**Hollow-shaft stepper motor, NEMA 14**

**Who needs it, and why**
- We supply placement heads to a large maker of electronics assembly machines, which reopens our prices every year.
- Each head turns a nozzle that needs vacuum, wires or light through the middle of its axis. A motor with an open shaft does both jobs in one place.

**Volume and cost**
- 20,000 a year.
- Factory cost of at most €18, with tooling spread over three years.

**Performance**
- Two phases, 1.8° a full step.
- 0.14 N m holding with both phases at 1 A; 0.10 N m running at 600 rpm.
- Driver: 24 V DC chopper, 1 A RMS a phase.
- The front shaft end carries 0.5 kg. It takes 5 N across its tip and 10 N along the axis either way, and the 10 N must not shift it.

**Size and mass**
- Body within 36 mm square. The lead exit may stand out 3 mm on one side.
- At most 38 mm from mounting face to rear face.
- At most 200 g without leads.

**Must fit**
- NEMA 14 face: four M3 threads on a 26 mm square, taking screws 4 mm deep; pilot 22 mm (0/−0.05), 1.8 mm high.
- Both shaft ends: 10 mm (0/−0.013), each taking a hub 15 mm long.
- An unbroken 8 mm bore from end to end.
- Leads at least 280 mm long, ending in a four-way JST PH plug. A tug in service must not break a connection.

**Environment**
- Air from −20 to 50 °C.
- Continuous 1 A in both phases while bolted to a 100 mm square aluminium plate, with the winding below 130 °C (class B).

The designer's answer:

**What the axis has to carry**

The mechanical loads are small. With bearing centres 21.3 mm apart and the front one 25.3 mm from the tip, 5 N at the tip puts 5 × 46.6 / 21.3 = 10.9 N on the front bearing and 5.9 N on the rear. The hard parts are torque from a rotor with a 10 mm tube through it, a very small air gap, and heat.

**Which kind of stepper**

An ordinary solid-shaft motor beside a tube, with a belt, needs another 35 mm of width, and the outline forbids it. A rotor with magnetised poles needs 100 poles for 200 steps. On a 22 mm rotor each would be 0.69 mm wide, too narrow to magnetise strongly. I choose a hybrid: one ring magnet makes one toothed steel core north and the other south, and the fine pitch is cut in steel.

Each core has 50 teeth, 7.2° apart. Eight stator poles stand 45° apart, or 6.25 pitches, so each is a quarter pitch on from its neighbour. That gives 1.8° a step.

**Iron and copper in a 35 mm square**

Each pole has six teeth 0.45 mm wide, 2.7 mm in all, so a 3 mm stem carries what they gather. The flux then splits two ways and needs 1.5 mm of yoke; the sides leave 1.9 mm.

Each pole takes 50 turns of 0.25 mm wire. A phase uses 4 × 2.6 m at 0.35 Ω/m, or 3.6 Ω, and both phases lose 2 × 1² × 3.6 = 7.2 W cold, or about 9.7 W at 108 °C.

I estimate that a phase links 2.7 mWb. Times 50 teeth, that is 0.135 N m an ampere, and 0.19 N m with both phases on, before saturation. I expect saturation and heat to bring it down to between 0.14 and 0.18 N m, so the margin over the target may be thin.

At 600 rpm the current runs at 500 Hz. With an estimated 4.6 mH, the winding needs about 20 V for inductance, 8.5 V for back-EMF and 5 V for resistance. Together that is √(13.5² + 20²) ≈ 24 V peak, against the 30 V fundamental of a 24 V square wave.

**A shaft that must not short the magnet**

The shaft joins both cores, so ordinary steel would lead the magnet's flux past the air gap. It is stainless 303, turned from thick tube. The interfaces leave a 1 mm wall. At the weakest groove, 9.8 mm across, the bending stress is 5 N × 22.3 mm / 51 mm³ = 2.2 MPa.

The cores press onto a knurled 13 mm seat with a flat. Their teeth stand a quarter pitch off that flat, so turning one core over sets the two half a pitch apart. The cost aim decides this: one rotor die serves both cores. The spacers beside the bearings are glass-filled nylon, so they don't lead flux into them.

**Keeping 0.07 mm of air**

Locating the caps by their screws fails: an M3 screw in a 3.4 mm hole can shift 0.2 mm, nearly three times the gap. Instead, each cap has a 22.13 mm spigot that enters the honed 22.14 mm stator bore. Spigot and bearing seat are turned in one chucking.

With every play and run-out lying one way in a hot motor, the rotor is 0.066 mm off centre, of the 0.076 mm that the largest bore leaves. A wider gap would be easier to make but would cost torque.

The spigots also set the stack's length: 12 mm of rotor, two spigots of 1.3 mm, and gaps of 0.8 mm in front and 0.6 mm behind make 16 mm.

**Preload that ignores the stack's scatter**

Two shielded 6800 bearings, 10 × 19 × 5, fit over the shaft. A wave washer of 37 N/mm behind the rear one pushes the rotor forward with 18 N, so a 10 N push doesn't move it.

A fixed front shoulder would be cheaper, but the stack varies by 0.25 mm. A long stack would cut the preload to about 9 N, and a short one would squeeze the washer flat and load the bearings hard. So a threaded ring, M19 × 0.75, holds the front bearing. It is screwed in until the washer is flat and turned back 95°, which is 0.2 mm. A harder push moves the rotor by that much, and then the flat washer stops it 0.4 mm short of the spigot.

**Four threads used from both ends**

The corners have room for one screw each. M3 × 25 tie screws come from the rear and engage 3.4 mm in the 8 mm front cap, which leaves 4.6 mm for the user's screws.

**Processes at 20,000 a year**

- Caps: die-cast A380, turned only where they fit something. Milling both from bar would waste time and metal against the cost aim; plastic caps would hold the heat in. The castings need 1.5° of draft outside and 3° inside.
- Sheets: 0.5 mm electrical steel M400-50A from progressive dies, held by half-sheared pegs. The stator is honed as a stack and the rotor ground on its shaft, since stamping alone can't hold the gap.
- Insulators and grommet: moulded PA6. Front ring: turned from free-cutting steel and zinc-plated.
- Bought: bearings, wave washer, N42SH ring magnet, wire, screws, plug and lacing cord.

**From the coils to the plug**

A needle winder lays one wire a phase through slot mouths 1.3 mm wide. Phase B is wound first, and its crossovers lie behind tabs on the rear insulator, clear of the needle that winds phase A. Four winding ends meet four leads on a small board with copper on its top only, so bare laminate faces the coils.

Each pair of leads is laced to the board's tongue. A tug goes from cord to board and misses the leads' solder joints. The posts under the board give by up to 0.2 mm; then its shoulders press the grommet's flanges against the cap's wall, which takes the rest.

**Order of assembly and service**

1. Stack, coat and hone the stator; fit the insulators and wind.
2. Pass the leads through the grommet, solder and lace them to the board, and slide the grommet over its tongue. Stake the board on the stator, solder the winding ends and varnish.
3. Press on the rear core, glue the magnet, press on the front core, grind, then add spacers and bearings.
4. Put the film, shim and washer in the rear cap, then the stator.
5. Lower in the rotor, not yet magnetised. The cap's 10.5 mm hole guides the shaft until the rotor's 0.3 mm lead-in takes over.
6. Fit the front cap, screws, ring and plug; magnetise and test.

Screws and ring are thread-locked. In service the motor is changed whole.

**Check against the brief**

- 1.8° and two phases: met.
- 0.14 N m holding and 0.10 N m at 600 rpm: to be tested; iron loss isn't in the estimate. A field calculation with saturation must come before the dies are cut.
- 24 V and 1 A: to be tested; the estimate above leaves 6 V in hand, or 5 V with hot copper.
- 0.5 kg, whose weight of 4.9 N is the 5 N across the tip: met with the load's centre no further out than the tip: 2.2 MPa, even tripled for the groove's notch, against a yield of some 200 MPa, and 10.9 N on a bearing rated for over 500 N. 10 N along: met, a push against 18 N of preload and a pull against the fixed front ring.
- 36 mm square: met, 35 mm and a coat of paint; the grommet stands out 2 mm of the 3 allowed.
- Length: met, 33.6 mm of 38.
- Mass: 180 g by estimate, to be weighed.
- NEMA 14 face: pilot met, 22 mm (0/−0.05) and 1.8 mm high. Screw depth missed at the worst: 4.6 mm, or 4.35 mm on a short stack, but 3.93 mm if the tie screw is also 0.42 mm over length, as its standard allows. The screws need a closer length tolerance, or the counterbores less depth.
- Shaft ends: met. Each is 10 mm (0/−0.013) and stands out 20 mm; in front, 17 mm of full diameter is clear of the pilot.
- 8 mm bore: met, in one piece.
- Leads and plug: met, 320 mm. The tug is to be tested, with slack in the winding ends for the board's 0.2 mm.
- Winding below 130 °C: I estimate a 58 K rise on the plate, so 108 °C in 50 °C air; to be tested, down to −20 °C as well.
- 20,000 a year: the processes suit it. €18: not costed, which must be done before release; the cast caps and the shared rotor die serve it.

These weak spots stay open. Only 0.01 mm of air gap is left at the worst, so a pilot run must prove the turning and grinding. Off its plate the motor would rise about 116 K, to 166 °C in 50 °C air, so there the driver must be set to about 0.8 A. The insulators are still plain PA6 and must change to a heat-stabilised grade proven at class B. Without current, only the detent torque holds the shaft; the buyer must say whether the nozzle may turn then.

design.py (build123d, millimetres) builds the pieces and their assembly, and ends with product, the parts list, where each made piece names the folder of its shop programs. Its other words: bodies: what moves as one, the first standing still; joins: how the copies of a body hold; joints: a tree, each at 0 in the pose drawn; flexible: thin and springy; cables: drawn only; order: each copy with the way it comes from, and how far; show: about six seconds of the product at work; set: formed after fitting; part_of: the larger machine; in_place: wound, tied or threaded where it sits; yearly: how many are made in a year; spec: the ratings, loads, sizes and flows of such a product; drives: what moves each axis; tools: tool points with their payload; tolerances: datums, sizes and fits that matter, by piece. Part 1 of 2:

FILE: design.py
"""Hollow-shaft hybrid stepper motor: NEMA 14, two phases, 1.8 degrees a step, 1 A, 8 mm bore.

Most pieces are built about the motor's axis as z. In the motor z runs from the mounting face to the rear, and the leads leave at +x.
"""
import math

from build123d import *


# Frame
FRAME = 35
CORNER_R = 3
HOLE_PITCH = 26  # NEMA 14 mounting holes
FRONT_LEN = 8
REAR_LEN = 9.6
SHEET = 0.5
STATOR_SHEETS = 32
STACK_LEN = STATOR_SHEETS * SHEET  # within half a sheet; the front ring takes that up
REAR_AT = FRONT_LEN + STACK_LEN
BODY_LEN = REAR_AT + REAR_LEN
AXIS_H = FRAME / 2
LEAD_IN, EDGE = 0.3, 0.2  # chamfers where pieces enter each other; broken edges

# Magnetic circuit
POLES = 8
POLE_STEP = 360 / POLES
ROTOR_TEETH = 50
TOOTH_STEP = 360 / ROTOR_TEETH
POLE_TEETH = 6
TOOTH_W = 0.45  # at the tip
TOOTH_H = 0.5
GROOVE_ROOT = 0.5  # width between two teeth at their roots
ROTOR_D = 22
AIR_GAP = 0.07  # 0.01 is left in a hot motor when every play and run-out lies one way
BORE_D = ROTOR_D + 2 * AIR_GAP  # honed to H6 in the stack

# Stator lamination
STACK_CHAMFER = 5.5
STACK_BLEND = 3
STEM_W = 3
SHOE_BACK = 12.75  # from the axis to where the stem meets its shoe; the iron behind each groove is wider than the teeth that it feeds
SHOE_TIP = 1.5  # thickness of the shoe at the slot's mouth
YOKE_FLAT = 15.6  # from the axis to the back of the slots
SLOT_R = 0.3
TIE_HOLE = 3.4
PEG_D = 1.5  # interlock, half sheared
PEG_H = 0.25
PEG_GRIP = 0.02  # peg over pit
STATOR_PEG = (15.5, 9.4)

# Rotor
CORE_SHEETS = 10
CORE_LEN = CORE_SHEETS * SHEET
MAGNET_D, MAGNET_BORE, MAGNET_LEN = 20.8, 13.4, 2  # its bore passes over the knurl
ROTOR_LEN = 2 * CORE_LEN + MAGNET_LEN
ROTOR_SHIFT = 0.1  # to the rear, since the scatter of stack and cores all shows at the front: 0.8 is free to the front spigot, 0.6 to the rear one
ROTOR_AT = FRONT_LEN + (STACK_LEN - ROTOR_LEN) / 2 + ROTOR_SHIFT
ROTOR_PEGS, ROTOR_PEG_R = 4, 8.4
CORE_GRIP = 0.04  # seat over the cores' bore; half of it at the flat
SPACER_D, SPACER_BORE, SPACER_LEN = 14.5, 10.15, 2

# Hollow shaft
SHAFT_D = 10  # at both ends
SHAFT_BORE = 8
SHAFT_OUT = 20
SHAFT_LEN = BODY_LEN + 2 * SHAFT_OUT
TIP_LEAD, TIP_DROP = 1.2, 0.2  # tapered lead-in at both ends
MARK_AT, MARK_W, MARK_DEEP = 3, 0.5, 0.1  # fine groove behind the rear tip
SEAT_D = 13  # the cores' seat, knurled
SEAT_LEN = ROTOR_LEN + 0.3  # a little over the rotor, for the scatter of sheets and magnet
SEAT_END = ROTOR_AT + ROTOR_LEN  # the rear core is pressed flush with this shoulder
SEAT_AT = SEAT_END - SEAT_LEN
FLAT_AT = 6  # from the axis to the flat that clocks the cores
CORE_FLAT = FLAT_AT - CORE_GRIP / 2
RELIEF_W, RELIEF_DEEP = 0.8, 0.1  # grinding relief at both ends of each journal

# Bearings 6800-ZZ P6 C3 and their preload
BEARING_D, BEARING_W = 19, 5
INNER_RING_D, OUTER_RING_BORE, SHIELD_BORE, SHIELD_SUNK = 12.9, 16, 13.1, 0.3
FRONT_BEARING_AT = SEAT_AT - SPACER_LEN - BEARING_W
REAR_BEARING_AT = SEAT_END + SPACER_LEN
JOURNAL_D = SHAFT_D + 0.01  # m5: the inner rings slide over the ends and grip here
JOURNALS = (FRONT_BEARING_AT - 0.5, REAR_BEARING_AT + BEARING_W + 0.5)  # from and to
END_FLOAT = 0.2  # a push of over 18 N moves the rotor back by this much at most; the washer is then flat, 0.4 before the rotor would meet the spigot
WAVE_D, WAVE_BORE, WAVE_T, WAVE_FREE = 18.6, 15.3, 0.25, 0.95  # 37 N/mm: 18 N and 790 MPa as fitted, 26 N and 1110 MPa flat, from where it springs back
WAVE_H = WAVE_T + END_FLOAT
SHIM_D, SHIM_BORE, SHIM_T = 18.8, 15, 0.3

# Both caps
OUTER_DRAFT, INNER_DRAFT = 1.5, 3  # die casting
STOCK = 0.4  # left on the castings for turning
CAST_R = 0.8
POCKET_FLAT, POCKET_R = 15.9, 1.5  # octagonal room for the coils, at the stack
HUB_D = 22.6  # bearing hub at its tip, as cast
HUB_RELIEF = 0.1  # the hub's shoulder stands off the stator's teeth
SPIGOT_D, SPIGOT_LEN = BORE_D - 0.01, 1.3  # centres the cap in the stator's bore, on the full thickness of two sheets
SEAT_CORE_D = 18.3  # bearing seat at its mouth, as cast

# Front cap
PILOT_D, PILOT_H = 22, 1.8  # NEMA 14 pilot
RECESS_D, RECESS_BORE = 27.5, 23.2
RECESS_DEEP, RECESS_R = 0.6, 0.5
FRONT_POCKET = 5
SEAT_SPARE = 0.8  # the seat runs on past the bearing, which so stays off the end of the thread with a short stack and a long rotor
FRONT_SEAT = FRONT_LEN - FRONT_BEARING_AT + SEAT_SPARE
SCREW_D, SCREW_PITCH = 3, 0.5
SCREW_SINK = 3.8

# Front ring
RING_D, RING_PITCH = 19, 0.75  # M19 x 0.75, 6H/6g
THREAD_PLAY = 0.06  # the cap's thread is cut this much over its basic diameters and the ring's this much under; the zinc takes back 0.02
RING_BORE = 11
RING_AT = -PILOT_H + 0.2
RING_LEN = FRONT_BEARING_AT - RING_AT
RING_CHAMFER = 0.6
NOSE_D, NOSE_BORE, NOSE_LEN, NOSE_RECESS = 17.9, 16.2, 0.6, 0.5  # bears on the outer ring only
SPANNER_D, SPANNER_SINK, SPANNER_PITCH, SPANNER_ANGLE = 1.6, 2.1, 14.6, 135
SPANNER_DEEP = 2

# Rear cap
REAR_POCKET = 6.8
REAR_FLAT, BAY_END = 16.2, 9.5  # the pocket is wider at the four sides, for the crossovers and the board, and ends in bays beside the screws
REAR_SEAT = REAR_BEARING_AT + BEARING_W + WAVE_H + SHIM_T - REAR_AT
REAR_HOLE = 10.5  # guides the shaft within the rotor's lead-in as the rotor enters the stator
REAR_EDGE_R = 0.3
COUNTERBORE_D, COUNTERBORE_DEEP, COUNTERBORE_DRAFT = 5.9, 4, 4
BOSS_R, BOSS_AT = 4.1, 5.25  # round each counterbore, from this depth of the pocket on, with a cone below it
TIE_LEN = 25  # ISO 7045 M3 x 25: it engages 3.4 and leaves 4 mm of the mounting threads free on a short stack too
HEAD_D, HEAD_H, HEAD_RIM, HEAD_TOP = 5.6, 2.4, 1, 3.2  # ISO 7045 pan head
CROSS_LEN, CROSS_W, CROSS_DEEP, CROSS_CONE = 3, 0.7, 1.7, 26.5  # cross recess H1
NOTCH_W, NOTCH_DEEP = 10, 7.3  # for the grommet

# Insulators and coils
MOULD_DRAFT = 0.5
LINER, LINER_PLAY = 0.7, 0.1  # wall of the slot liners, and their play in the slots
LINER_R = 0.3
LINER_LEN = STACK_LEN / 2 - 0.3  # the two insulators don't meet in a short stack
BRIDGE_H, BRIDGE_R = 0.7, 0.6  # over the end of each stem
LIP_T, LIP_W = 0.8, 7.6  # keeps the coil off the rotor
WIRE_D, LAYERS, LAYER_WIRES = 0.28, 10, 5  # 0.25 copper under its enamel; 50 turns a pole, 3.6 ohm a phase; a lane of 0.9 is left for the needle
COIL_BUILD, COIL_H = LAYERS * WIRE_D, LAYER_WIRES * WIRE_D  # the turns of a pole as one pack
COIL_W = STEM_W + 2 * (LINER + LINER_PLAY)
COIL_LEN = STACK_LEN + 2 * BRIDGE_H
COIL_AT = YOKE_FLAT - LINER_PLAY - LINER - COIL_H - 0.05
WALL_H = BRIDGE_H + COIL_BUILD
WALL_OUT = YOKE_FLAT - LINER_PLAY
HOOK_W, HOOK_AT, HOOK_H = 1.5, 4.75, 4.4  # tabs on the wall, behind the needle's reach: the crossovers lie behind them, and the wire ends are tied off on them
HOOK_SIDES = (90, 180, 270)
REST_W = 4  # a tab under the middle of the board
POST_D, POST_AT, POST_H = 1.6, (14.5, 7.6), 4  # two posts outside the wall carry the board
STAKE_D, STAKE_HEAD_D, STAKE_HEAD_H = 1, 1.7, 0.4

# Connection board: copper on its top only, so that bare laminate faces the coils
BOARD_T, BOARD_FLAT, BOARD_BORE, BOARD_SPAN, BOARD_HOLE = 0.8, 14.9, 23.8, 39, 1.1
BOARD_TOP = POST_H + BOARD_T
BOARD_R, EAR = 0.5, 1.25  # corners; board round each stake's middle
TONGUE_W, TONGUE_END = 7.2, 18.3  # carries the leads into the grommet
LEAD_PAD_AT = 14.3  # the leads' stripped ends lie flat on their pads
WIRE_PAD_R, WIRE_NEAR, WIRE_FAR = 13.7, 21, 32  # pads of the winding ends: radius and the two angles
WIRE_NOTCH_W, WIRE_NOTCH_DEEP = 1, 0.65  # open notches bring the winding ends up to their pads

# Leads, their ties, film and grommet
LEAD_D, LEAD_PITCH, LEADS = 1, 2, 4  # 26 AWG, UL3265 for 125 C; the pitch is the plug's
LEAD_H = BOARD_TOP + LEAD_D / 2
PAIR_AT, PAIR_PITCH = 1.6, 1.1  # on the board the two leads of a phase lie side by side
LEAD_ROW = [side * PAIR_AT + way * PAIR_PITCH / 2 for side in (-1, 1) for way in (-1, 1)]
PLUG_ROW = [(i - (LEADS - 1) / 2) * LEAD_PITCH for i in range(LEADS)]
CORD_D, CORD_AT, CORD_HOLE, KNOT_D = 0.5, 16.7, 1.3, 1.1  # each pair is laced to the tongue, which takes its pull off the joints
PAIR_W = PAIR_PITCH + LEAD_D
FILM_T, FILM_FLAT, FILM_BORE, FILM_W = 0.2, 14.9, 24.7, 15.6  # lines the cap over all eight joints
GROMMET_AT, GROMMET_LEN, GROMMET_WALL, GROMMET_END, GROMMET_PLAY = 15.8, 3.7, 0.8, 1.1, 0.1
FLANGE_W, FLANGE_AT, FLANGE_H = 12, 3.7, 2.2  # two square flanges lie between the board's shoulders and the cap's wall
WINDOW_FLARE = 15  # lead-in for the leads, in degrees
PLUG_W, PLUG_LEN, PLUG_T = 9.8, 6.85, 4.5  # JST PHR-4
ROLL_AT, ROLL_OUTER, ROLL_INNER = (58, 40), 16.5, 12  # the leads, 320 long, lie rolled up behind the motor with the plug in the middle
ROLL_START, ROLL_TURNS = 160, 3
ROLL_H, PLUG_H = PLUG_ROW[-1] + LEAD_D / 2, PLUG_W / 2
PLUG_TURN = ROLL_START + 90


def polar(radius, angle):
    return radius * math.cos(math.radians(angle)), radius * math.sin(math.radians(angle))


def turned(point, angle):
    x, y = point
    c, s = polar(1, angle)
    return x * c - y * s, x * s + y * c


def slope(angle):
    return math.tan(math.radians(angle))


def octagon(flat, radius):
    """An octagon square to the poles, flat from the axis to each side."""
    with BuildSketch() as sketch:
        RegularPolygon(flat, POLES, major_radius=False, rotation=POLE_STEP / 2)
        if radius:
            fillet(sketch.vertices(), radius)
    return sketch.sketch


def section(*points):
    """Half a section through the axis, from (radius, z) corners."""
    with BuildSketch(Plane.XZ) as sketch:
        Polygon(*points, align=None)
    return sketch.sketch


def side_faces(part):
    return part.faces().filter_by(Plane.XY, reverse=True)


def groove_corners(radius, depth):
    """The groove between two teeth, on the x axis: from tooth tip to tooth tip. Depth is outward."""
    half = TOOTH_STEP / 2 - math.degrees(TOOTH_W / 2 / radius)
    return [polar(radius, -half), (radius + depth, -GROOVE_ROOT / 2), (radius + depth, GROOVE_ROOT / 2), polar(radius, half)]


SHOE_HALF = (POLE_TEETH - 1) / 2 * TOOTH_STEP + math.degrees(TOOTH_W / BORE_D)
SHOE_EDGE = polar(BORE_D / 2, SHOE_HALF)
SHOE_HEEL = tuple(a + b for a, b in zip(SHOE_EDGE, polar(SHOE_TIP, POLE_STEP / 2)))
SHOE_SLOPE = (SHOE_BACK - SHOE_HEEL[0]) / (SHOE_HEEL[1] - STEM_W / 2)
POLE_GROOVES = [(i - (POLE_TEETH - 2) / 2) * TOOTH_STEP for i in range(POLE_TEETH - 1)]
STATOR_PEGS = [turned((STATOR_PEG[0], side * STATOR_PEG[1]), 90 * k) for k in range(4) for side in (1, -1)]
ROTOR_PEG_PLACES = [polar(ROTOR_PEG_R, 45 + 360 / ROTOR_PEGS * k) for k in range(ROTOR_PEGS)]
STAKES = [(POST_AT[0], side * POST_AT[1]) for side in (1, -1)]
# Each winding end with the angle of its pad, in the order of the leads' row.
WINDING_PADS = [("A-", -WIRE_FAR), ("A+", -WIRE_NEAR), ("B-", WIRE_NEAR), ("B+", WIRE_FAR)]
# The teeth stand a quarter of a pitch off the flat, so a core that is turned over is half a pitch from the other.
ROTOR_GROOVE_AT = TOOTH_STEP / 4


def behind_shoe(y, inset):
    """The point at y on a line that lies inset behind the shoe of the pole on the x axis."""
    return SHOE_BACK + inset * math.hypot(1, SHOE_SLOPE) - (y - STEM_W / 2) * SHOE_SLOPE, y


def slot_side(inset):
    """Corners of the slot beside the pole on the x axis, inset from the iron: the stem's two roots, then the slot's back corner."""
    side, back = STEM_W / 2 + inset, YOKE_FLAT - inset
    return [behind_shoe(side, inset), (back, side), (back, back * slope(POLE_STEP / 2))]


def across_slot(points):
    """Half a slot's corners, continued by their mirror images at the next pole."""
    return points + [turned((x, -y), POLE_STEP) for x, y in points[-2::-1]]


def slot_corners():
    """One winding slot, from a mouth that opens into the bore."""
    mouth = tuple(a - b for a, b in zip(SHOE_EDGE, polar(1, POLE_STEP / 2)))
    return across_slot([mouth, SHOE_HEEL, *slot_side(0)])


def stator_outline():
    with BuildSketch() as sketch:
        Rectangle(FRAME, FRAME)
        chamfer(sketch.vertices(), STACK_CHAMFER)
        fillet(sketch.vertices(), STACK_BLEND)
        Circle(BORE_D / 2, mode=Mode.SUBTRACT)
        with BuildSketch(mode=Mode.PRIVATE) as slot:
            Polygon(*slot_corners(), align=None)
            fillet([v for v in slot.vertices() if math.hypot(v.X, v.Y) > YOKE_FLAT], SLOT_R)
        groove = groove_corners(BORE_D / 2, TOOTH_H)
        with PolarLocations(0, POLES):
            add(slot.sketch, mode=Mode.SUBTRACT)
            with Locations(*[Rot(0, 0, angle) for angle in POLE_GROOVES]):
                Polygon((BORE_D / 2 - TOOTH_H, 0), *groove, align=None, mode=Mode.SUBTRACT)
        with GridLocations(HOLE_PITCH, HOLE_PITCH, 2, 2):
            Circle(TIE_HOLE / 2, mode=Mode.SUBTRACT)
    return sketch.sketch


def rotor_outline():
    with BuildSketch() as sketch:
        Circle((SEAT_D - CORE_GRIP) / 2)
        split(bisect_by=Plane.YZ.offset(CORE_FLAT), keep=Keep.BOTTOM)
    bore = sketch.sketch
    with BuildSketch() as sketch:
        Circle(ROTOR_D / 2)
        with PolarLocations(0, ROTOR_TEETH, ROTOR_GROOVE_AT):
            Polygon((ROTOR_D / 2 + TOOTH_H, 0), *groove_corners(ROTOR_D / 2, -TOOTH_H)[::-1], align=None, mode=Mode.SUBTRACT)
        add(bore, mode=Mode.SUBTRACT)
    return sketch.sketch


def lamination(outline, pegs, pierced):
    """One sheet. Its pegs press into the pits of the next; the last sheet of a stack is pierced instead."""
    with BuildPart() as sheet:
        extrude(outline, amount=SHEET)
        with BuildSketch():
            with Locations(*pegs):
                Circle((PEG_D - PEG_GRIP) / 2)
        extrude(amount=SHEET if pierced else PEG_H, mode=Mode.SUBTRACT)
        if not pierced:
            with BuildSketch(Plane.XY.offset(SHEET)):
                with Locations(*pegs):
                    Circle(PEG_D / 2)
            extrude(amount=PEG_H)
    return sheet.part


def make_stator_lamination():
    return lamination(stator_outline(), STATOR_PEGS, pierced=False)


def make_stator_end_lamination():
    return lamination(stator_outline(), STATOR_PEGS, pierced=True)


def make_rotor_lamination():
    return lamination(rotor_outline(), ROTOR_PEG_PLACES, pierced=False)


def make_rotor_end_lamination():
    """The outer sheet of a core. Its teeth are ground to a lead-in for the stator's bore."""
    r = ROTOR_D / 2
    with BuildPart() as sheet:
        add(lamination(rotor_outline(), ROTOR_PEG_PLACES, pierced=True))
        revolve(section((r - LEAD_IN, SHEET), (r + EDGE, SHEET), (r + EDGE, SHEET - LEAD_IN - EDGE)), Axis.Z, mode=Mode.SUBTRACT)
    return sheet.part


def rear_pocket_outline():
    diagonal = POCKET_FLAT * math.sqrt(2) - BAY_END
    corner = [(REAR_FLAT, BAY_END), (diagonal, BAY_END), (BAY_END, diagonal), (BAY_END, REAR_FLAT)]
    with BuildSketch() as sketch:
        Polygon(*[turned(point, 90 * k) for k in range(4) for point in corner], align=None)
    return sketch.sketch


def cap_casting(length, pocket, outline):
    """What both caps share as cast: z = 0 is the face on the stack, and the cap lies above it."""
    tip = -SPIGOT_LEN - STOCK
    with BuildPart() as casting:
        with BuildSketch(Plane.XY.offset(-STOCK)):
            RectangleRounded(FRAME, FRAME, CORNER_R)
        extrude(amount=length + STOCK, taper=OUTER_DRAFT)
        with BuildPart(mode=Mode.SUBTRACT) as room:
            extrude(Pos(0, 0, -STOCK) * outline, amount=pocket + STOCK)
            draft(side_faces(room), Plane.XY, INNER_DRAFT)
            fillet(room.edges().group_by(Axis.Z)[1], POCKET_R)
        with BuildSketch(Plane.XY.offset(tip)):
            Circle(HUB_D / 2)
        extrude(amount=pocket - tip, taper=-OUTER_DRAFT)
        fillet(casting.edges().filter_by_position(Axis.Z, pocket - 0.01, pocket + 0.01), CAST_R)
    return casting.part


def spigot_cut():
    """What the lathe takes off the stack side of a cap: face, hub shoulder, spigot and the bearing seat's lead-in."""
    out, below, tip = FRAME, -2 * SPIGOT_LEN - STOCK, -SPIGOT_LEN
    between = (HUB_D / 2 + POCKET_FLAT) / 2
    return section((out, 0), (between, 0), (between, HUB_RELIEF), (SPIGOT_D / 2, HUB_RELIEF), (SPIGOT_D / 2, tip + LEAD_IN), (SPIGOT_D / 2 - LEAD_IN, tip),
                   (BEARING_D / 2 + LEAD_IN, tip), (BEARING_D / 2, tip + LEAD_IN), (0, tip + LEAD_IN), (0, below), (out, below))


def front_cap_casting():
    tip, top = -SPIGOT_LEN - STOCK, FRONT_LEN + PILOT_H
    lean = slope(INNER_DRAFT)
    with BuildPart() as casting:
        add(cap_casting(FRONT_LEN + STOCK, FRONT_POCKET, octagon(POCKET_FLAT, 0)))
        # recess round the pilot, and the boss that the pilot is turned from
        floor = FRONT_LEN - RECESS_DEEP
        revolve(section((0, floor), (RECESS_D / 2 - RECESS_DEEP * lean, floor), (RECESS_D / 2 + STOCK * lean, FRONT_LEN + STOCK), (0, FRONT_LEN + STOCK)), Axis.Z, mode=Mode.SUBTRACT)
        revolve(section((0, floor), (RECESS_BORE / 2 + RECESS_DEEP * lean, floor), (RECESS_BORE / 2 - PILOT_H * lean, top), (0, top)), Axis.Z)
        fillet(casting.edges().filter_by_position(Axis.Z, floor - 0.01, floor + 0.01), RECESS_R)
        with BuildSketch(Plane.XY.offset(tip)):
            Circle(SEAT_CORE_D / 2)
        extrude(amount=top - tip, taper=INNER_DRAFT, mode=Mode.SUBTRACT)
    return casting.part


def make_front_cap():
    """z = 0 is the face on the stack; the mounting face is at FRONT_LEN."""
    top, above = FRONT_LEN + PILOT_H, FRONT_LEN + 2 * PILOT_H
    with BuildPart() as cap:
        add(front_cap_casting())
        revolve(spigot_cut(), Axis.Z, mode=Mode.SUBTRACT)
        # mounting face and pilot
        revolve(section((FRAME, FRONT_LEN), (FRAME, above), (PILOT_D / 2 - LEAD_IN, above), (PILOT_D / 2 - LEAD_IN, top), (PILOT_D / 2, top - LEAD_IN), (PILOT_D / 2, FRONT_LEN)), Axis.Z, mode=Mode.SUBTRACT)
        # the bearing seat runs on into the thread of the front ring
        with Locations((0, 0, top)):
            CounterSinkHole(RING_D / 2, RING_D / 2 + EDGE / 2, counter_sink_angle=90)
        # M3 right through: the user's screws from the front, the tie screws from the rear
        with Locations((0, 0, FRONT_LEN)):
            with GridLocations(HOLE_PITCH, HOLE_PITCH, 2, 2):
                CounterSinkHole(SCREW_D / 2, SCREW_SINK / 2, counter_sink_angle=90)
    return cap.part


def notch():
    """The way out for the leads, which the grommet fills."""
    with BuildPart() as room:
        with BuildSketch(Plane.XY.offset(-STOCK)):
            with Locations((FILM_FLAT, 0)):
                Rectangle(FRAME / 2 + 2 - FILM_FLAT, NOTCH_W, align=(Align.MIN, Align.CENTER))
        extrude(amount=NOTCH_DEEP + STOCK, taper=INNER_DRAFT)
    return room.part


def screw_boss():
    """The metal round one counterbore, where that reaches into the pocket."""
    foot = BOSS_R + (REAR_POCKET - BOSS_AT) * slope(INNER_DRAFT)
    with BuildPart() as boss:
        with BuildSketch(Plane.XZ) as profile:
            Polygon((0, BOSS_AT - BOSS_R), (BOSS_R, BOSS_AT), (foot, REAR_POCKET), (foot + 2 * CAST_R, REAR_POCKET), (foot + 2 * CAST_R, REAR_POCKET + EDGE), (0, REAR_POCKET + EDGE), align=None)
            fillet([v for v in profile.vertices() if abs(v.X - foot) < 0.01], CAST_R)
        revolve(axis=Axis.Z)
    return boss.part


def rear_cap_casting():
    tip, floor = -SPIGOT_LEN - STOCK, REAR_SEAT - STOCK
    with BuildPart() as bosses:
        with GridLocations(HOLE_PITCH, HOLE_PITCH, 2, 2):
            add(screw_boss())
        extrude(rear_pocket_outline(), amount=REAR_LEN, mode=Mode.INTERSECT)
    with BuildPart() as casting:
        add(cap_casting(REAR_LEN, REAR_POCKET, rear_pocket_outline()))
        fillet(casting.faces().sort_by(Axis.Z)[-1].edges(), REAR_EDGE_R)
        with BuildSketch(Plane.XY.offset(tip)):
            Circle(SEAT_CORE_D / 2)
        extrude(amount=floor - tip, taper=INNER_DRAFT, mode=Mode.SUBTRACT)
        fillet(casting.edges().filter_by_position(Axis.Z, floor - 0.01, floor + 0.01), CAST_R)
        with BuildSketch(Plane.XY.offset(floor)):
            Circle(REAR_HOLE / 2 - STOCK)
        extrude(amount=REAR_LEN - floor, taper=INNER_DRAFT, mode=Mode.SUBTRACT)
        add(bosses.part)
        add(notch(), mode=Mode.SUBTRACT)
        with BuildSketch(Plane.XY.offset(REAR_LEN - COUNTERBORE_DEEP)):
            with GridLocations(HOLE_PITCH, HOLE_PITCH, 2, 2):
                Circle(COUNTERBORE_D / 2)
        extrude(amount=COUNTERBORE_DEEP, taper=-COUNTERBORE_DRAFT, mode=Mode.SUBTRACT)
    return casting.part


def make_rear_cap():
    """z = 0 is the face on the stack."""
    with BuildPart() as cap:
        add(rear_cap_casting())
        revolve(spigot_cut(), Axis.Z, mode=Mode.SUBTRACT)
        revolve(section((0, -SPIGOT_LEN), (BEARING_D / 2, -SPIGOT_LEN), (BEARING_D / 2, REAR_SEAT), (REAR_HOLE / 2 + LEAD_IN, REAR_SEAT), (REAR_HOLE / 2, REAR_SEAT + LEAD_IN),
                        (REAR_HOLE / 2, REAR_LEN), (0, REAR_LEN)), Axis.Z, mode=Mode.SUBTRACT)
        with Locations((0, 0, REAR_LEN)):
            with GridLocations(HOLE_PITCH, HOLE_PITCH, 2, 2):
                Hole(TIE_HOLE / 2)
    return cap.part


def make_front_ring():
    """z = 0 is its outer face. Its nose holds the front bearing's outer ring against the preload."""
    r, bore, nose = RING_D / 2, RING_BORE / 2, RING_LEN - NOSE_LEN
    with BuildPart() as ring:
        revolve(section((bore, 0), (r - RING_CHAMFER, 0), (r, RING_CHAMFER), (r, nose - (r - NOSE_D / 2)), (NOSE_D / 2, nose), (NOSE_D / 2, RING_LEN),
                        (NOSE_BORE / 2, RING_LEN), (NOSE_BORE / 2, RING_LEN - NOSE_RECESS), (bore, RING_LEN - NOSE_RECESS)), Axis.Z)
        with Locations(*[Plane(polar(SPANNER_PITCH / 2, SPANNER_ANGLE + turn), z_dir=(0, 0, -1)) for turn in (0, 180)]):
            CounterSinkHole(SPANNER_D / 2, SPANNER_SINK / 2, SPANNER_DEEP, 90)
    return ring.part


def make_hollow_shaft():
    """z = 0 is the motor's mounting face."""
    front, rear, r, bore = -SHAFT_OUT, BODY_LEN + SHAFT_OUT, SHAFT_D / 2, SHAFT_BORE / 2
    with BuildPart() as shaft:
        revolve(section((bore, front), (r - TIP_DROP, front), (r, front + TIP_LEAD), (r, SEAT_AT), (SEAT_D / 2 - LEAD_IN, SEAT_AT), (SEAT_D / 2, SEAT_AT + LEAD_IN),
                        (SEAT_D / 2, SEAT_END - LEAD_IN), (SEAT_D / 2 - LEAD_IN, SEAT_END), (r, SEAT_END), (r, rear - TIP_LEAD), (r - TIP_DROP, rear), (bore, rear)), Axis.Z)
        chamfer([e for e in shaft.edges().filter_by(GeomType.CIRCLE) if abs(e.radius - bore) < 0.01], EDGE)
        with BuildSketch(Plane.XY.offset(JOURNALS[0])):
            Circle(JOURNAL_D / 2)
            Circle(bore, mode=Mode.SUBTRACT)
        extrude(amount=JOURNALS[1] - JOURNALS[0])
        with BuildSketch(Plane.XZ):
            with Locations((r, JOURNALS[0] - RELIEF_W / 2), (r, SEAT_AT - RELIEF_W / 2), (r, SEAT_END + RELIEF_W / 2), (r, JOURNALS[1] + RELIEF_W / 2)):
                Rectangle(2 * RELIEF_DEEP, RELIEF_W)
            with Locations((r, rear - MARK_AT)):
                Rectangle(2 * MARK_DEEP, MARK_W)
        revolve(axis=Axis.Z, mode=Mode.SUBTRACT)
        with Locations((FLAT_AT, 0, SEAT_AT + SEAT_LEN / 2)):
            Box(SEAT_D, SEAT_D, SEAT_LEN, align=(Align.MIN, Align.CENTER, Align.CENTER), mode=Mode.SUBTRACT)
    return shaft.part


def plain_ring(outside, bore, length):
    with BuildPart() as ring:
        with BuildSketch():
            Circle(outside / 2)
            Circle(bore / 2, mode=Mode.SUBTRACT)
        extrude(amount=length)
    return ring.part


def make_spacer():
    return plain_ring(SPACER_D, SPACER_BORE, SPACER_LEN)


def make_shim():
    return plain_ring(SHIM_D, SHIM_BORE, SHIM_T)


def make_ring_magnet():
    with BuildPart() as magnet:
        add(plain_ring(MAGNET_D, MAGNET_BORE, MAGNET_LEN))
        chamfer(magnet.edges().filter_by(GeomType.CIRCLE), EDGE)
    return magnet.part


def make_bearing_inner_ring():
    return plain_ring(INNER_RING_D, SHAFT_D, BEARING_W)


def make_bearing_outer_ring():
    with BuildPart() as ring:
        add(plain_ring(BEARING_D, OUTER_RING_BORE, BEARING_W))
        with Locations((0, 0, SHIELD_SUNK)):
            add(plain_ring(OUTER_RING_BORE, SHIELD_BORE, BEARING_W - 2 * SHIELD_SUNK))
    return ring.part


def make_wave_washer():
    wave = (WAVE_H - WAVE_T) / 2
    with BuildPart() as washer:
        rims = [Edge.make_spline([(*polar(d / 2, a), wave + polar(wave, 3 * a)[0]) for a in range(0, 360, 10)], periodic=True) for d in (WAVE_BORE, WAVE_D)]
        extrude(Face.make_surface_from_curves(*rims), amount=WAVE_T, dir=(0, 0, 1))
    return washer.part


def make_tie_screw():
    """ISO 7045 M3 pan head screw; z = 0 is the face under its head."""
    tip = CROSS_LEN / 2 - CROSS_DEEP * slope(CROSS_CONE)
    with BuildPart() as screw:
        with BuildSketch(Plane.XZ):
            with BuildLine():
                Polyline((HEAD_TOP / 2, HEAD_H), (0, HEAD_H), (0, -TIE_LEN), (SCREW_D / 2 - LEAD_IN, -TIE_LEN), (SCREW_D / 2, LEAD_IN - TIE_LEN), (SCREW_D / 2, 0), (HEAD_D / 2, 0), (HEAD_D / 2, HEAD_RIM))
                TangentArc((HEAD_D / 2, HEAD_RIM), (HEAD_TOP / 2, HEAD_H), tangent=(0, 1))
            make_face()
        revolve(axis=Axis.Z)
        for plane in (Plane.XZ, Plane.YZ):
            with BuildSketch(plane):
                Polygon((-CROSS_LEN / 2, HEAD_H), (-tip, HEAD_H - CROSS_DEEP), (tip, HEAD_H - CROSS_DEEP), (CROSS_LEN / 2, HEAD_H), align=None)
            extrude(amount=CROSS_W / 2, both=True, mode=Mode.SUBTRACT)
    return screw.part


def liner_outline():
    """One slot's liner, open toward the rotor."""
    iron, wire = (across_slot([behind_shoe(LIP_W / 2, inset), *slot_side(inset)]) for inset in (LINER_PLAY, LINER_PLAY + LINER))
    return iron + wire[::-1]


def lip_outline():
    back = LINER_PLAY + LINER
    front = back - LIP_T
    half = [behind_shoe(COIL_W / 2, front), behind_shoe(LIP_W / 2, front), behind_shoe(LIP_W / 2, back), behind_shoe(COIL_W / 2, back)]
    return half + [(x, -y) for x, y in half[::-1]]


def drafted(corners, height):
    """A wall that rises from z = 0 (or hangs, if height is negative) with the mould's draft on every face."""
    with BuildPart() as wall:
        with BuildSketch() as plan:
            Polygon(*corners, align=None)
            fillet(plan.vertices(), LINER_R)
        extrude(amount=height, dir=(0, 0, 1))
        draft(side_faces(wall), Plane.XY, math.copysign(MOULD_DRAFT, height))
    return wall.part


def wall_tab(y, width, height):
    """A length of the wall on the x axis, carried up to that height."""
    with BuildPart() as tab:
        with BuildSketch():
            with Locations((WALL_OUT - LINER / 2, y)):
                Rectangle(LINER, width)
        extrude(amount=height, taper=MOULD_DRAFT)
    return tab.part


def make_front_insulator():
    """z = 0 lies on the stack; the liners hang into the slots, the wall and lips hold the coils' ends."""
    with BuildPart() as insulator:
        with BuildSketch():
            add(octagon(WALL_OUT, LINER_R))
            add(octagon(WALL_OUT - LINER, LINER_R), mode=Mode.SUBTRACT)
        extrude(amount=WALL_H)
        draft(side_faces(insulator), Plane.XY, MOULD_DRAFT)
        with BuildPart(mode=Mode.PRIVATE) as bridge:
            with BuildSketch(Plane.YZ.offset(SHOE_BACK)) as crown:
                Rectangle(COIL_W, BRIDGE_H, align=(Align.CENTER, Align.MIN))
                fillet(crown.vertices().group_by(Axis.Y)[-1], BRIDGE_R)
            extrude(amount=YOKE_FLAT - SHOE_BACK - LINER / 2)
        with PolarLocations(0, POLES):
            add(bridge.part)
            add(drafted(lip_outline(), WALL_H))
            add(drafted(liner_outline(), -LINER_LEN))
    return insulator.part


def make_rear_insulator(staked=True):
    """The same with tabs on its wall and two posts, whose pins are staked over the board. Nothing stands over the slots."""
    head = STAKE_HEAD_H * (STAKE_HEAD_D / STAKE_D) ** 2
    with BuildPart() as insulator:
        add(make_front_insulator())
        with Locations(*[Rot(0, 0, angle) for angle in HOOK_SIDES]):
            for side in (1, -1):
                add(wall_tab(side * HOOK_AT, HOOK_W, HOOK_H))
        add(wall_tab(0, REST_W, POST_H))
        with BuildSketch():
            with Locations(*STAKES):
                Circle(POST_D / 2)
        extrude(amount=POST_H, taper=MOULD_DRAFT)
        with BuildSketch(Plane.XY.offset(POST_H)):
            with Locations(*STAKES):
                Circle(STAKE_D / 2)
        extrude(amount=BOARD_T if staked else BOARD_T + head)
        if staked:
            with BuildSketch(Plane.XY.offset(BOARD_TOP)):
                with Locations(*STAKES):
                    Circle(STAKE_HEAD_D / 2)
            extrude(amount=STAKE_HEAD_H)
    return insulator.part


def make_coil():
    """The 50 turns of one pole as a pack, with its outer wires showing; z runs along the stem, y along the stack."""
    inner, crest = COIL_W / 2, WIRE_D / 5
    outer = inner + COIL_BUILD
    corners = [(inner + i * WIRE_D, crest) for i in range(LAYERS)] + [(outer - crest, crest + i * (COIL_H - 2 * crest) / LAYER_WIRES) for i in range(LAYER_WIRES + 1)]
    corners += [(x, COIL_H - z) for x, z in corners[LAYERS - 1::-1]]
    with BuildPart() as coil:
        with BuildSketch(Plane.XZ):
            with BuildLine():
                for a, b in zip(corners, corners[1:]):
                    SagittaArc(a, b, -crest)
                Line(corners[-1], corners[0])
            make_face()
        with BuildSketch(mode=Mode.PRIVATE) as former:
            RectangleRounded(COIL_W, COIL_LEN, BRIDGE_R)
        sweep(path=former.wire())
    return coil.part


def board_outline():
    (x, y), tongue = POST_AT, TONGUE_W / 2
    shoulder = FLANGE_W / 2 + GROMMET_PLAY
    half = [(TONGUE_END, tongue), (BOARD_FLAT, tongue), (BOARD_FLAT, shoulder), (x + EAR, shoulder + x + EAR - BOARD_FLAT), (x + EAR, y + EAR), ((y + EAR) / slope(BOARD_SPAN), y + EAR)]
    with BuildSketch() as sketch:
        Polygon(*half, (0, 0), *[(u, -v) for u, v in half[::-1]], align=None)
        fillet([v for v in sketch.vertices() if v.X > x and abs(v.Y) > y], EAR)
        fillet([v for v in sketch.vertices() if v.X > x and abs(v.Y) < shoulder + EDGE], BOARD_R)
        Circle(BOARD_BORE / 2, mode=Mode.SUBTRACT)
        with Locations(*[Rot(0, 0, angle) * Pos(BOARD_BORE / 2, 0) for _, angle in WINDING_PADS]):
            SlotOverall(2 * WIRE_NOTCH_DEEP, WIRE_NOTCH_W, mode=Mode.SUBTRACT)
        # the outer legs of the ties lie in these
        with Locations((CORD_AT, tongue), (CORD_AT, -tongue)):
            SlotOverall(TONGUE_W - 2 * PAIR_AT - PAIR_W + EDGE, CORD_HOLE, rotation=90, mode=Mode.SUBTRACT)
    return sketch.sketch


def make_connection_board():
    with BuildPart() as board:
        extrude(board_outline(), amount=BOARD_T)
        with Locations(*STAKES):
            Hole(BOARD_HOLE / 2)
        with Locations((CORD_AT, 0)):
            Hole(CORD_HOLE / 2)
    return board.part


def make_lead_tie():
    """A loop of cord round two leads and the board, knotted underneath; y = 0 is the board's underside, and the leads run along z."""
    with BuildPart() as tie:
        with BuildSketch(mode=Mode.PRIVATE) as loop:
            with Locations((0, -CORD_D / 2)):
                Rectangle(PAIR_W + CORD_D, BOARD_T + LEAD_D + CORD_D, align=(Align.CENTER, Align.MIN))
            fillet(loop.vertices().group_by(Axis.Y)[-1], (LEAD_D + CORD_D) / 2)
            fillet(loop.vertices().group_by(Axis.Y)[0], 0.6 * CORD_D)
        with BuildSketch(Plane.YZ):
            with Locations((-CORD_D / 2, 0)):
                Circle(CORD_D / 2)
        sweep(path=loop.wire())
        with Locations((0, -KNOT_D / 2 - CORD_D / 5, 0)):
            Sphere(KNOT_D / 2)
    return tie.part


def film_outline():
    with BuildSketch() as sketch:
        Rectangle(FILM_FLAT, FILM_W, align=(Align.MIN, Align.CENTER))
        Circle(FILM_BORE / 2, mode=Mode.SUBTRACT)
        fillet(sketch.vertices(), BOARD_R)
    return sketch.sketch


def make_insulating_film():
    with BuildPart() as film:
        extrude(film_outline(), amount=FILM_T)
    return film.part


def grommet_outline(inset, radius):
    """The grommet's hood as it fills the notch, seen from outside; y = 0 lies on the stack."""
    low, high = inset, NOTCH_DEEP - GROMMET_PLAY - inset
    wide, narrow = (NOTCH_W / 2 - GROMMET_PLAY - inset - (y + STOCK) * slope(INNER_DRAFT) for y in (low, high))
    with BuildSketch() as sketch:
        Polygon((-wide, low), (wide, low), (narrow, high), (-narrow, high), align=None)
        fillet(sketch.vertices(), radius)
    return sketch.sketch


def grommet_room():
    """The hollow for the board's tongue and the ties, with a shelf under the tongue's end."""
    deep = GROMMET_LEN - GROMMET_END
    with BuildPart() as room:
        extrude(grommet_outline(GROMMET_WALL, LINER_R), amount=deep, taper=2 * MOULD_DRAFT)
        with BuildSketch(Plane.XY.offset(deep)):
            with Locations((0, POST_H)):
                Rectangle(NOTCH_W, GROMMET_WALL, align=(Align.CENTER, Align.MAX))
        extrude(amount=-GROMMET_WALL, taper=2 * MOULD_DRAFT, mode=Mode.SUBTRACT)
    return room.part


def make_grommet():
    """A hood over the board's tongue, with a flared window for the leads. z runs outward from the faces of its flanges, y from the stack to the rear."""
    with BuildPart() as grommet:
        extrude(grommet_outline(0, GROMMET_WALL), amount=GROMMET_LEN, taper=2 * MOULD_DRAFT)
        add(grommet_room(), mode=Mode.SUBTRACT)
        with BuildSketch(Plane.XY.offset(GROMMET_LEN - GROMMET_END)):
            with Locations((0, LEAD_H)):
                SlotOverall(2 * PAIR_AT + PAIR_W + GROMMET_PLAY, LEAD_D + GROMMET_PLAY)
        extrude(amount=GROMMET_END, taper=-WINDOW_FLARE, mode=Mode.SUBTRACT)
        inner = TONGUE_W / 2 + LEAD_IN
        with BuildSketch():
            with Locations(*[(side * (FLANGE_W / 2 + inner) / 2, FLANGE_AT + FLANGE_H / 2) for side in (1, -1)]):
                RectangleRounded(FLANGE_W / 2 - inner, FLANGE_H, LINER_R)
        extrude(amount=-GROMMET_WALL, taper=2 * MOULD_DRAFT)
    return grommet.part


def make_plug():
    """JST PHR-4 housing with its key. The leads enter at x = 0, in a row along z."""
    key_t, key_w, flange, mouth = 1, 3.6, 0.9, 1.4
    body_t = PLUG_T - key_t
    with BuildPart() as plug:
        Box(PLUG_LEN, body_t, PLUG_W - 1, align=(Align.MIN, Align.CENTER, Align.CENTER))
        Box(flange, body_t, PLUG_W, align=(Align.MIN, Align.CENTER, Align.CENTER))
        with Locations((0, body_t / 2, 0)):
            Box(PLUG_LEN - 1, key_t, key_w, align=(Align.MIN, Align.MIN, Align.CENTER))
        for x, size, depth in ((0, mouth, 1.5), (PLUG_LEN, 0.8, -3)):
            with BuildSketch(Plane.YZ.offset(x)):
                with Locations(*[(0, z) for z in PLUG_ROW]):
                    Rectangle(size, size)
            extrude(amount=depth, mode=Mode.SUBTRACT)
    return plug.part


# The motor lies on its side with its axis along x and its mounting face at x = 0.
MOTOR = Location(Plane((0, 0, AXIS_H), x_dir=(0, 1, 0), z_dir=(1, 0, 0)))


def at(z, over=False):
    """The place z behind the mounting face; over: turned to face the front."""
    return MOTOR * Pos(0, 0, z) * Rot(180 if over else 0, 0, 0)


def along(x, y, z):
    """A direction in the motor, as the product has it."""
    return [z, x, y]


def inside(x, y, z):
    """A point in the motor, z behind the stack's rear face, as the product has it."""
    return [REAR_AT + z, x, AXIS_H + y]


def lead(row, place):
    """From its pad under the tie and through the grommet, down to the floor and round the roll into its place in the plug."""
    way = [["housing", inside(x, row, LEAD_H), along(1, 0, 0)] for x in (LEAD_PAD_AT, GROMMET_AT + GROMMET_LEN + LEAD_D)]
    steps = 6 * ROLL_TURNS
    for i in range(steps + 1):
        angle = ROLL_START - 60 * i
        x, y = polar(ROLL_OUTER + (ROLL_INNER - ROLL_OUTER) * i / steps, angle)
        way.append(["housing", [ROLL_AT[0] + x, ROLL_AT[1] + y, ROLL_H + place], [*polar(1, angle - 90), 0]])
    x, y = turned((ROLL_INNER / 2, -ROLL_INNER / 2), ROLL_START)
    way.append(["housing", [ROLL_AT[0] + x, ROLL_AT[1] + y, PLUG_H + place], [*polar(1, ROLL_START - 180), 0]])
    return way + [["housing", [*ROLL_AT, PLUG_H + place], [*polar(1, PLUG_TURN), 0]]]


# The winding wire between the coils: its heights on the wall, and its distances from the axis
LOW, HIGH = WALL_H + 0.6 * WIRE_D, WALL_H + 1.7 * WIRE_D
INNER_TURN, MIDDLE_TURN, OUTER_TURN, BEHIND = COIL_AT + WIRE_D / 2, COIL_AT + COIL_H / 2, COIL_AT + COIL_H - WIRE_D / 2, WALL_OUT + WIRE_D / 2


def spot(pole, x, y, z=LOW):
    """A point over the pole at that angle: x along its stem, y across it."""
    return (*turned((x, y), pole), z)


def on_coil(pole, turn, side):
    return spot(pole, turn, side * STEM_W / 2)


def behind_hook(pole, side, z):
    return [spot(pole, BEHIND, side * HOOK_AT + end * HOOK_W / 2, z) for end in (-1, 1)]


def to_pad(angle):
    """Under the board, up through the notch and over to the pad."""
    edge, top = BOARD_BORE / 2 + WIRE_NOTCH_DEEP, BOARD_TOP + WIRE_D / 2
    return [spot(angle, r, 0, z) for r, z in ((edge + WIRE_D, LOW), (edge - 1.2 * WIRE_D, POST_H + BOARD_T / 2), (edge + WIRE_D, top + WIRE_D / 2), (WIRE_PAD_R, top))]


def winding_wires():
    """Each run of wire from coil to coil or to its pad, as points."""
    a1, b1, a2, b2, a3, b3, a4, b4 = (k * POLE_STEP for k in range(POLES))
    # Phase B is wound first: its crossovers lie behind the tabs, clear of the needle that winds phase A.
    runs = [[on_coil(b1, INNER_TURN, -1), *to_pad(WIRE_FAR)]]
    runs += [[on_coil(b, OUTER_TURN, 1), *behind_hook(b + POLE_STEP, -1, LOW), *behind_hook(b + POLE_STEP, 1, LOW), on_coil(b + 2 * POLE_STEP, OUTER_TURN, -1)] for b in (b1, b2, b3)]
    runs += [[on_coil(b4, OUTER_TURN, 1), spot(a1, MIDDLE_TURN, -HOOK_AT), on_coil(a1, MIDDLE_TURN, 1), *to_pad(WIRE_NEAR)]]
    runs += [[on_coil(a1, INNER_TURN, -1), *to_pad(-WIRE_NEAR)]]
    runs += [[on_coil(a1, OUTER_TURN, 1), spot(b1, MIDDLE_TURN, -HOOK_AT), spot(b1, OUTER_TURN, 0, HIGH), *behind_hook(a2, -1, HIGH), on_coil(a2, OUTER_TURN, -1)]]
    runs += [[on_coil(a, OUTER_TURN, 1), *behind_hook(a, 1, HIGH), *behind_hook(a + 2 * POLE_STEP, -1, HIGH), on_coil(a + 2 * POLE_STEP, OUTER_TURN, -1)] for a in (a2, a3)]
    return runs + [[on_coil(a4, OUTER_TURN, 1), *behind_hook(a4, 1, HIGH), spot(b4, MIDDLE_TURN, -STEM_W / 2, HIGH), *to_pad(-WIRE_FAR)]]


def drawn_through(points):
    """A cable's way, which at each point runs from the one before to the one after."""
    ways = [(Vector(after) - Vector(before)).normalized() for before, after in zip(points[:1] + points, points[1:] + points[-1:])]
    return [["housing", inside(*point), along(*way)] for point, way in zip(points, ways)]

if __name__ == "__main__":
    stator_sheet, rotor_sheet, rotor_end, coil = make_stator_lamination(), make_rotor_lamination(), make_rotor_end_lamination(), make_coil()
    spacer, inner_ring, outer_ring, screw, tie = make_spacer(), make_bearing_inner_ring(), make_bearing_outer_ring(), make_tie_screw(), make_lead_tie()
    assembly = Compound(children=[
        at(FRONT_LEN, over=True) * make_front_cap(),  # Front cap-1
        at(REAR_AT) * make_rear_cap(),  # Rear cap-1
        at(RING_AT) * make_front_ring(),  # Front ring-1
        *[at(FRONT_LEN + i * SHEET) * stator_sheet for i in range(STATOR_SHEETS - 1)],  # Stator lamination
        at(REAR_AT - SHEET) * make_stator_end_lamination(),  # Stator end lamination-1
        at(FRONT_LEN, over=True) * make_front_insulator(),  # Front insulator-1
        at(REAR_AT) * make_rear_insulator(),  # Rear insulator-1
        *[at(FRONT_LEN + STACK_LEN / 2) * Rot(0, 0, i * POLE_STEP) * Location(Plane.YZ.offset(COIL_AT)) * coil for i in range(POLES)],  # Coil
        at(REAR_AT + POST_H) * make_connection_board(),  # Connection board-1
        at(REAR_AT + REAR_POCKET - FILM_T) * make_insulating_film(),  # Insulating film-1
        *[at(REAR_AT + POST_H) * Pos(0, side * PAIR_AT) * Location(Plane.YZ.offset(CORD_AT)) * tie for side in (-1, 1)],  # Lead tie
        at(REAR_AT) * Location(Plane.YZ.offset(GROMMET_AT)) * make_grommet(),  # Grommet-1
        at(0) * make_hollow_shaft(),  # Hollow shaft-1
        *[at(ROTOR_AT + CORE_LEN - i * SHEET, over=True) * rotor_sheet for i in range(CORE_SHEETS - 1)],  # Rotor lamination
        *[at(SEAT_END - CORE_LEN + i * SHEET) * rotor_sheet for i in range(CORE_SHEETS - 1)],  # Rotor lamination
        at(ROTOR_AT + SHEET, over=True) * rotor_end,  # Rotor end lamination-1
        at(SEAT_END - SHEET) * rotor_end,  # Rotor end lamination-2
        at(ROTOR_AT + CORE_LEN) * make_ring_magnet(),  # Ring magnet-1
        *[at(z) * spacer for z in (SEAT_AT - SPACER_LEN, SEAT_END)],  # Spacer
        *[at(z) * inner_ring for z in (FRONT_BEARING_AT, REAR_BEARING_AT)],  # Bearing inner ring
        *[at(z) * outer_ring for z in (FRONT_BEARING_AT, REAR_BEARING_AT)],  # Bearing outer ring
        at(REAR_BEARING_AT + BEARING_W) * make_wave_washer(),  # Wave washer-1
        at(REAR_AT + REAR_SEAT - SHIM_T) * make_shim(),  # Shim-1
        *[at(BODY_LEN - COUNTERBORE_DEEP) * place * screw for place in GridLocations(HOLE_PITCH, HOLE_PITCH, 2, 2)],  # Tie screw
        Pos(*ROLL_AT, PLUG_H) * Rot(0, 0, PLUG_TURN) * make_plug(),  # Plug-1
    ])


def copies(name, count, first=1):
    return [f"{name}-{i}" for i in range(first, first + count)]


def stacked(names, way):
    return [{"put": names[:1]}] + [{"put": [name], "from": way, "travel": 3} for name in names[1:]]


FRONT, REAR = [-1, 0, 0], [1, 0, 0]
STATOR = copies("Stator lamination", STATOR_SHEETS - 1) + ["Stator end lamination-1"]
FRONT_CORE = copies("Rotor lamination", CORE_SHEETS - 1) + ["Rotor end lamination-1"]
REAR_CORE = copies("Rotor lamination", CORE_SHEETS - 1, CORE_SHEETS) + ["Rotor end lamination-2"]
COILS = copies("Coil", POLES)
BEARING = "BEARING 6800"
STEP = TOOTH_STEP / 4
CAP_DATUMS = [[HOLE_PITCH / 2, FRAME / 2 - 1, 0], [SPIGOT_D / 2, 0, -SHEET]]
CAP_FITS = [
    {"at": [SPIGOT_D / 2, 0, -SHEET], "size": "js6"},
    {"at": [(SPIGOT_D + BEARING_D) / 4, 0, -SPIGOT_LEN], "place": 0.03},
    {"at": [BEARING_D / 2, 0, BEARING_W / 2], "size": "H6", "position": 0.02, "ra": 0.8},
]

product = {
    "name": "Hollow shaft stepper motor, NEMA 14",
    "yearly": 20000,
    "part_of": "positioning machine with a stepper driver",
    "pieces": {
        "Front cap": {"folder": "front_cap", "material": "aluminium A380", "finish": "aluminium", "inside": "black paint",
                      "threads": [{"male": False, "d": RING_D, "pitch": RING_PITCH, "from": [0, 0, FRONT_LEN + PILOT_H], "to": [0, 0, FRONT_SEAT]}]},
        "Rear cap": {"folder": "rear_cap", "material": "aluminium A380", "finish": "black paint"},
        "Front ring": {"folder": "front_ring", "material": "free-cutting steel 11SMnPb30", "finish": "zinc steel",
                       "threads": [{"male": True, "d": RING_D, "pitch": RING_PITCH, "from": [0, 0, 0], "to": [0, 0, RING_LEN - NOSE_LEN]}]},
        # the stator is painted and honed as a stack, and the rotor ground on its shaft; each sheet lists these steps as its own
        "Stator lamination": {"folder": "stator_lamination", "material": "electrical steel M400-50A", "finish": "#2e2925 paint", "inside": "steel"},
        "Stator end lamination": {"folder": "stator_end_lamination", "material": "electrical steel M400-50A", "finish": "#2e2925 paint", "inside": "steel"},
        "Rotor lamination": {"folder": "rotor_lamination", "material": "electrical steel M400-50A", "finish": "steel"},
        "Rotor end lamination": {"folder": "rotor_end_lamination", "material": "electrical steel M400-50A", "finish": "steel"},
        "Hollow shaft": {"folder": "hollow_shaft", "material": "stainless steel 303", "finish": "stainless steel"},
        "Spacer": {"folder": "spacer", "material": "PA6-GF30", "finish": "black plastic"},
        "Shim": {"folder": "shim", "material": "stainless spring steel 301", "finish": "stainless steel"},
        "Front insulator": {"folder": "front_insulator", "material": "PA6", "finish": "white plastic"},
        "Rear insulator": {"folder": "rear_insulator", "material": "PA6", "finish": "white plastic", "set": True},
        "Coil": {"bought": "enamelled copper winding wire 0.25 mm, class 155, 2.6 m for 50 turns, 0.9 ohm, 0.9 V, 0.9 W", "material": "copper", "finish": "copper", "grams": 1.15},
        "Connection board": {"folder": "connection_board", "material": "FR4", "finish": "green plastic"},
        "Insulating film": {"folder": "insulating_film", "material": "PET", "finish": "#e8e4d8 plastic"},
        "Grommet": {"folder": "grommet", "material": "PA6", "finish": "black plastic"},
        "Lead tie": {"bought": "lacing cord 0.5 mm, braided polyester, 60 N, 150 C", "material": "polyester cord", "finish": "white plastic", "grams": 0.005, "flexible": True},
        # made to size by the magnet maker, and magnetised in the finished motor
        "Ring magnet": {"bought": "ring magnet 20.8 x 13.4 x 2, magnetised along, neodymium N42SH, 150 C", "material": "neodymium magnet", "finish": "nickel", "grams": 3},
        "Bearing inner ring": {"bought": BEARING},
        "Bearing outer ring": {"bought": BEARING},
        "Wave washer": {"bought": f"wave spring washer {WAVE_D} x {WAVE_BORE} x {WAVE_T}, hardened, three low waves, {WAVE_FREE} high when free, 18 N", "material": "spring steel", "finish": "blackened steel", "grams": 0.172, "flexible": True},
        "Tie screw": {"bought": f"ISO7045 M{SCREW_D}x{TIE_LEN}", "finish": "zinc steel"},
        "Plug": {"bought": "supply connector, keyed plug JST PHR-4 with crimp sockets, 4 ways, 2 mm pitch, 100 V, 2 A", "material": "PA6", "finish": "white plastic", "grams": 0.3},
    },
    "bodies": {"housing": ["Front cap-1"], "rotor": ["Hollow shaft-1", *FRONT_CORE, *REAR_CORE, "Ring magnet-1", *copies("Spacer", 2), *copies("Bearing inner ring", 2)]},
    "joins": [
        *[[a, b, "press"] for stack in (STATOR, FRONT_CORE, REAR_CORE) for a, b in zip(stack, stack[1:])],
        *[[sheet, "Hollow shaft-1", "press"] for sheet in FRONT_CORE + REAR_CORE],
        *[[ring, "Hollow shaft-1", "press"] for ring in copies("Bearing inner ring", 2)],
        *[["Ring magnet-1", sheet, "glue"] for sheet in (FRONT_CORE[0], REAR_CORE[0])],
        *[[coil, insulator, "linked"] for coil in COILS for insulator in ("Front insulator-1", "Rear insulator-1")],
        ["Rear insulator-1", "Connection board-1", "stake"],
        *[[tie, "Connection board-1", "tie"] for tie in copies("Lead tie", 2)],
        ["Insulating film-1", "Rear cap-1", "glue"],
        ["Front ring-1", "Front cap-1", "glue"],  # thread lock, once the preload is set
        *[[screw, "Front cap-1", "glue"] for screw in copies("Tie screw", 4)],  # thread lock; tightened to 0.5 N m
    ],
    "joints": [{"name": "rotor", "type": "hinge", "on": "housing", "moves": "rotor", "at": [0, 0, AXIS_H], "axis": REAR}],
    # Direct drive, 200 steps a turn: 0.14 N m holding with both phases at 1 A, 0.1 N m at 600 rpm on 24 V
    "drives": [{"joint": "rotor", "by": [STATOR[7], FRONT_CORE[5]], "rated": 0.1, "peak": 0.14, "speed": 3600, "brake": False}],
    "tools": [{"on": "Hollow shaft-1", "at": [-SHAFT_OUT, 0, AXIS_H], "payload_kg": 0.5}],
    # Supply: the machine's two-bridge chopper driver on 24 V DC gives each phase 1 A RMS, 1.4 A peak; the machine's stop button cuts that driver.
    # Phase A: plug, red lead, board, coils 1, 3, 5, 7 in series, board, blue lead, plug.
    # Phase B: plug, green lead, board, coils 2, 4, 6, 8 in series, board, black lead, plug.
    # Each coil is wound against the one before it, so the poles of a phase alternate.
    # Leads and plug bear 2 A. The motor has no brake, encoder, sensor or fan.
    "cables": [
        *[{"d": LEAD_D, "finish": f"{colour} plastic", "through": lead(row, place)} for colour, row, place in zip(("blue", "red", "black", "green"), LEAD_ROW, PLUG_ROW)],
        *[{"d": WIRE_D, "finish": "copper", "through": drawn_through(run)} for run in winding_wires()],
    ],
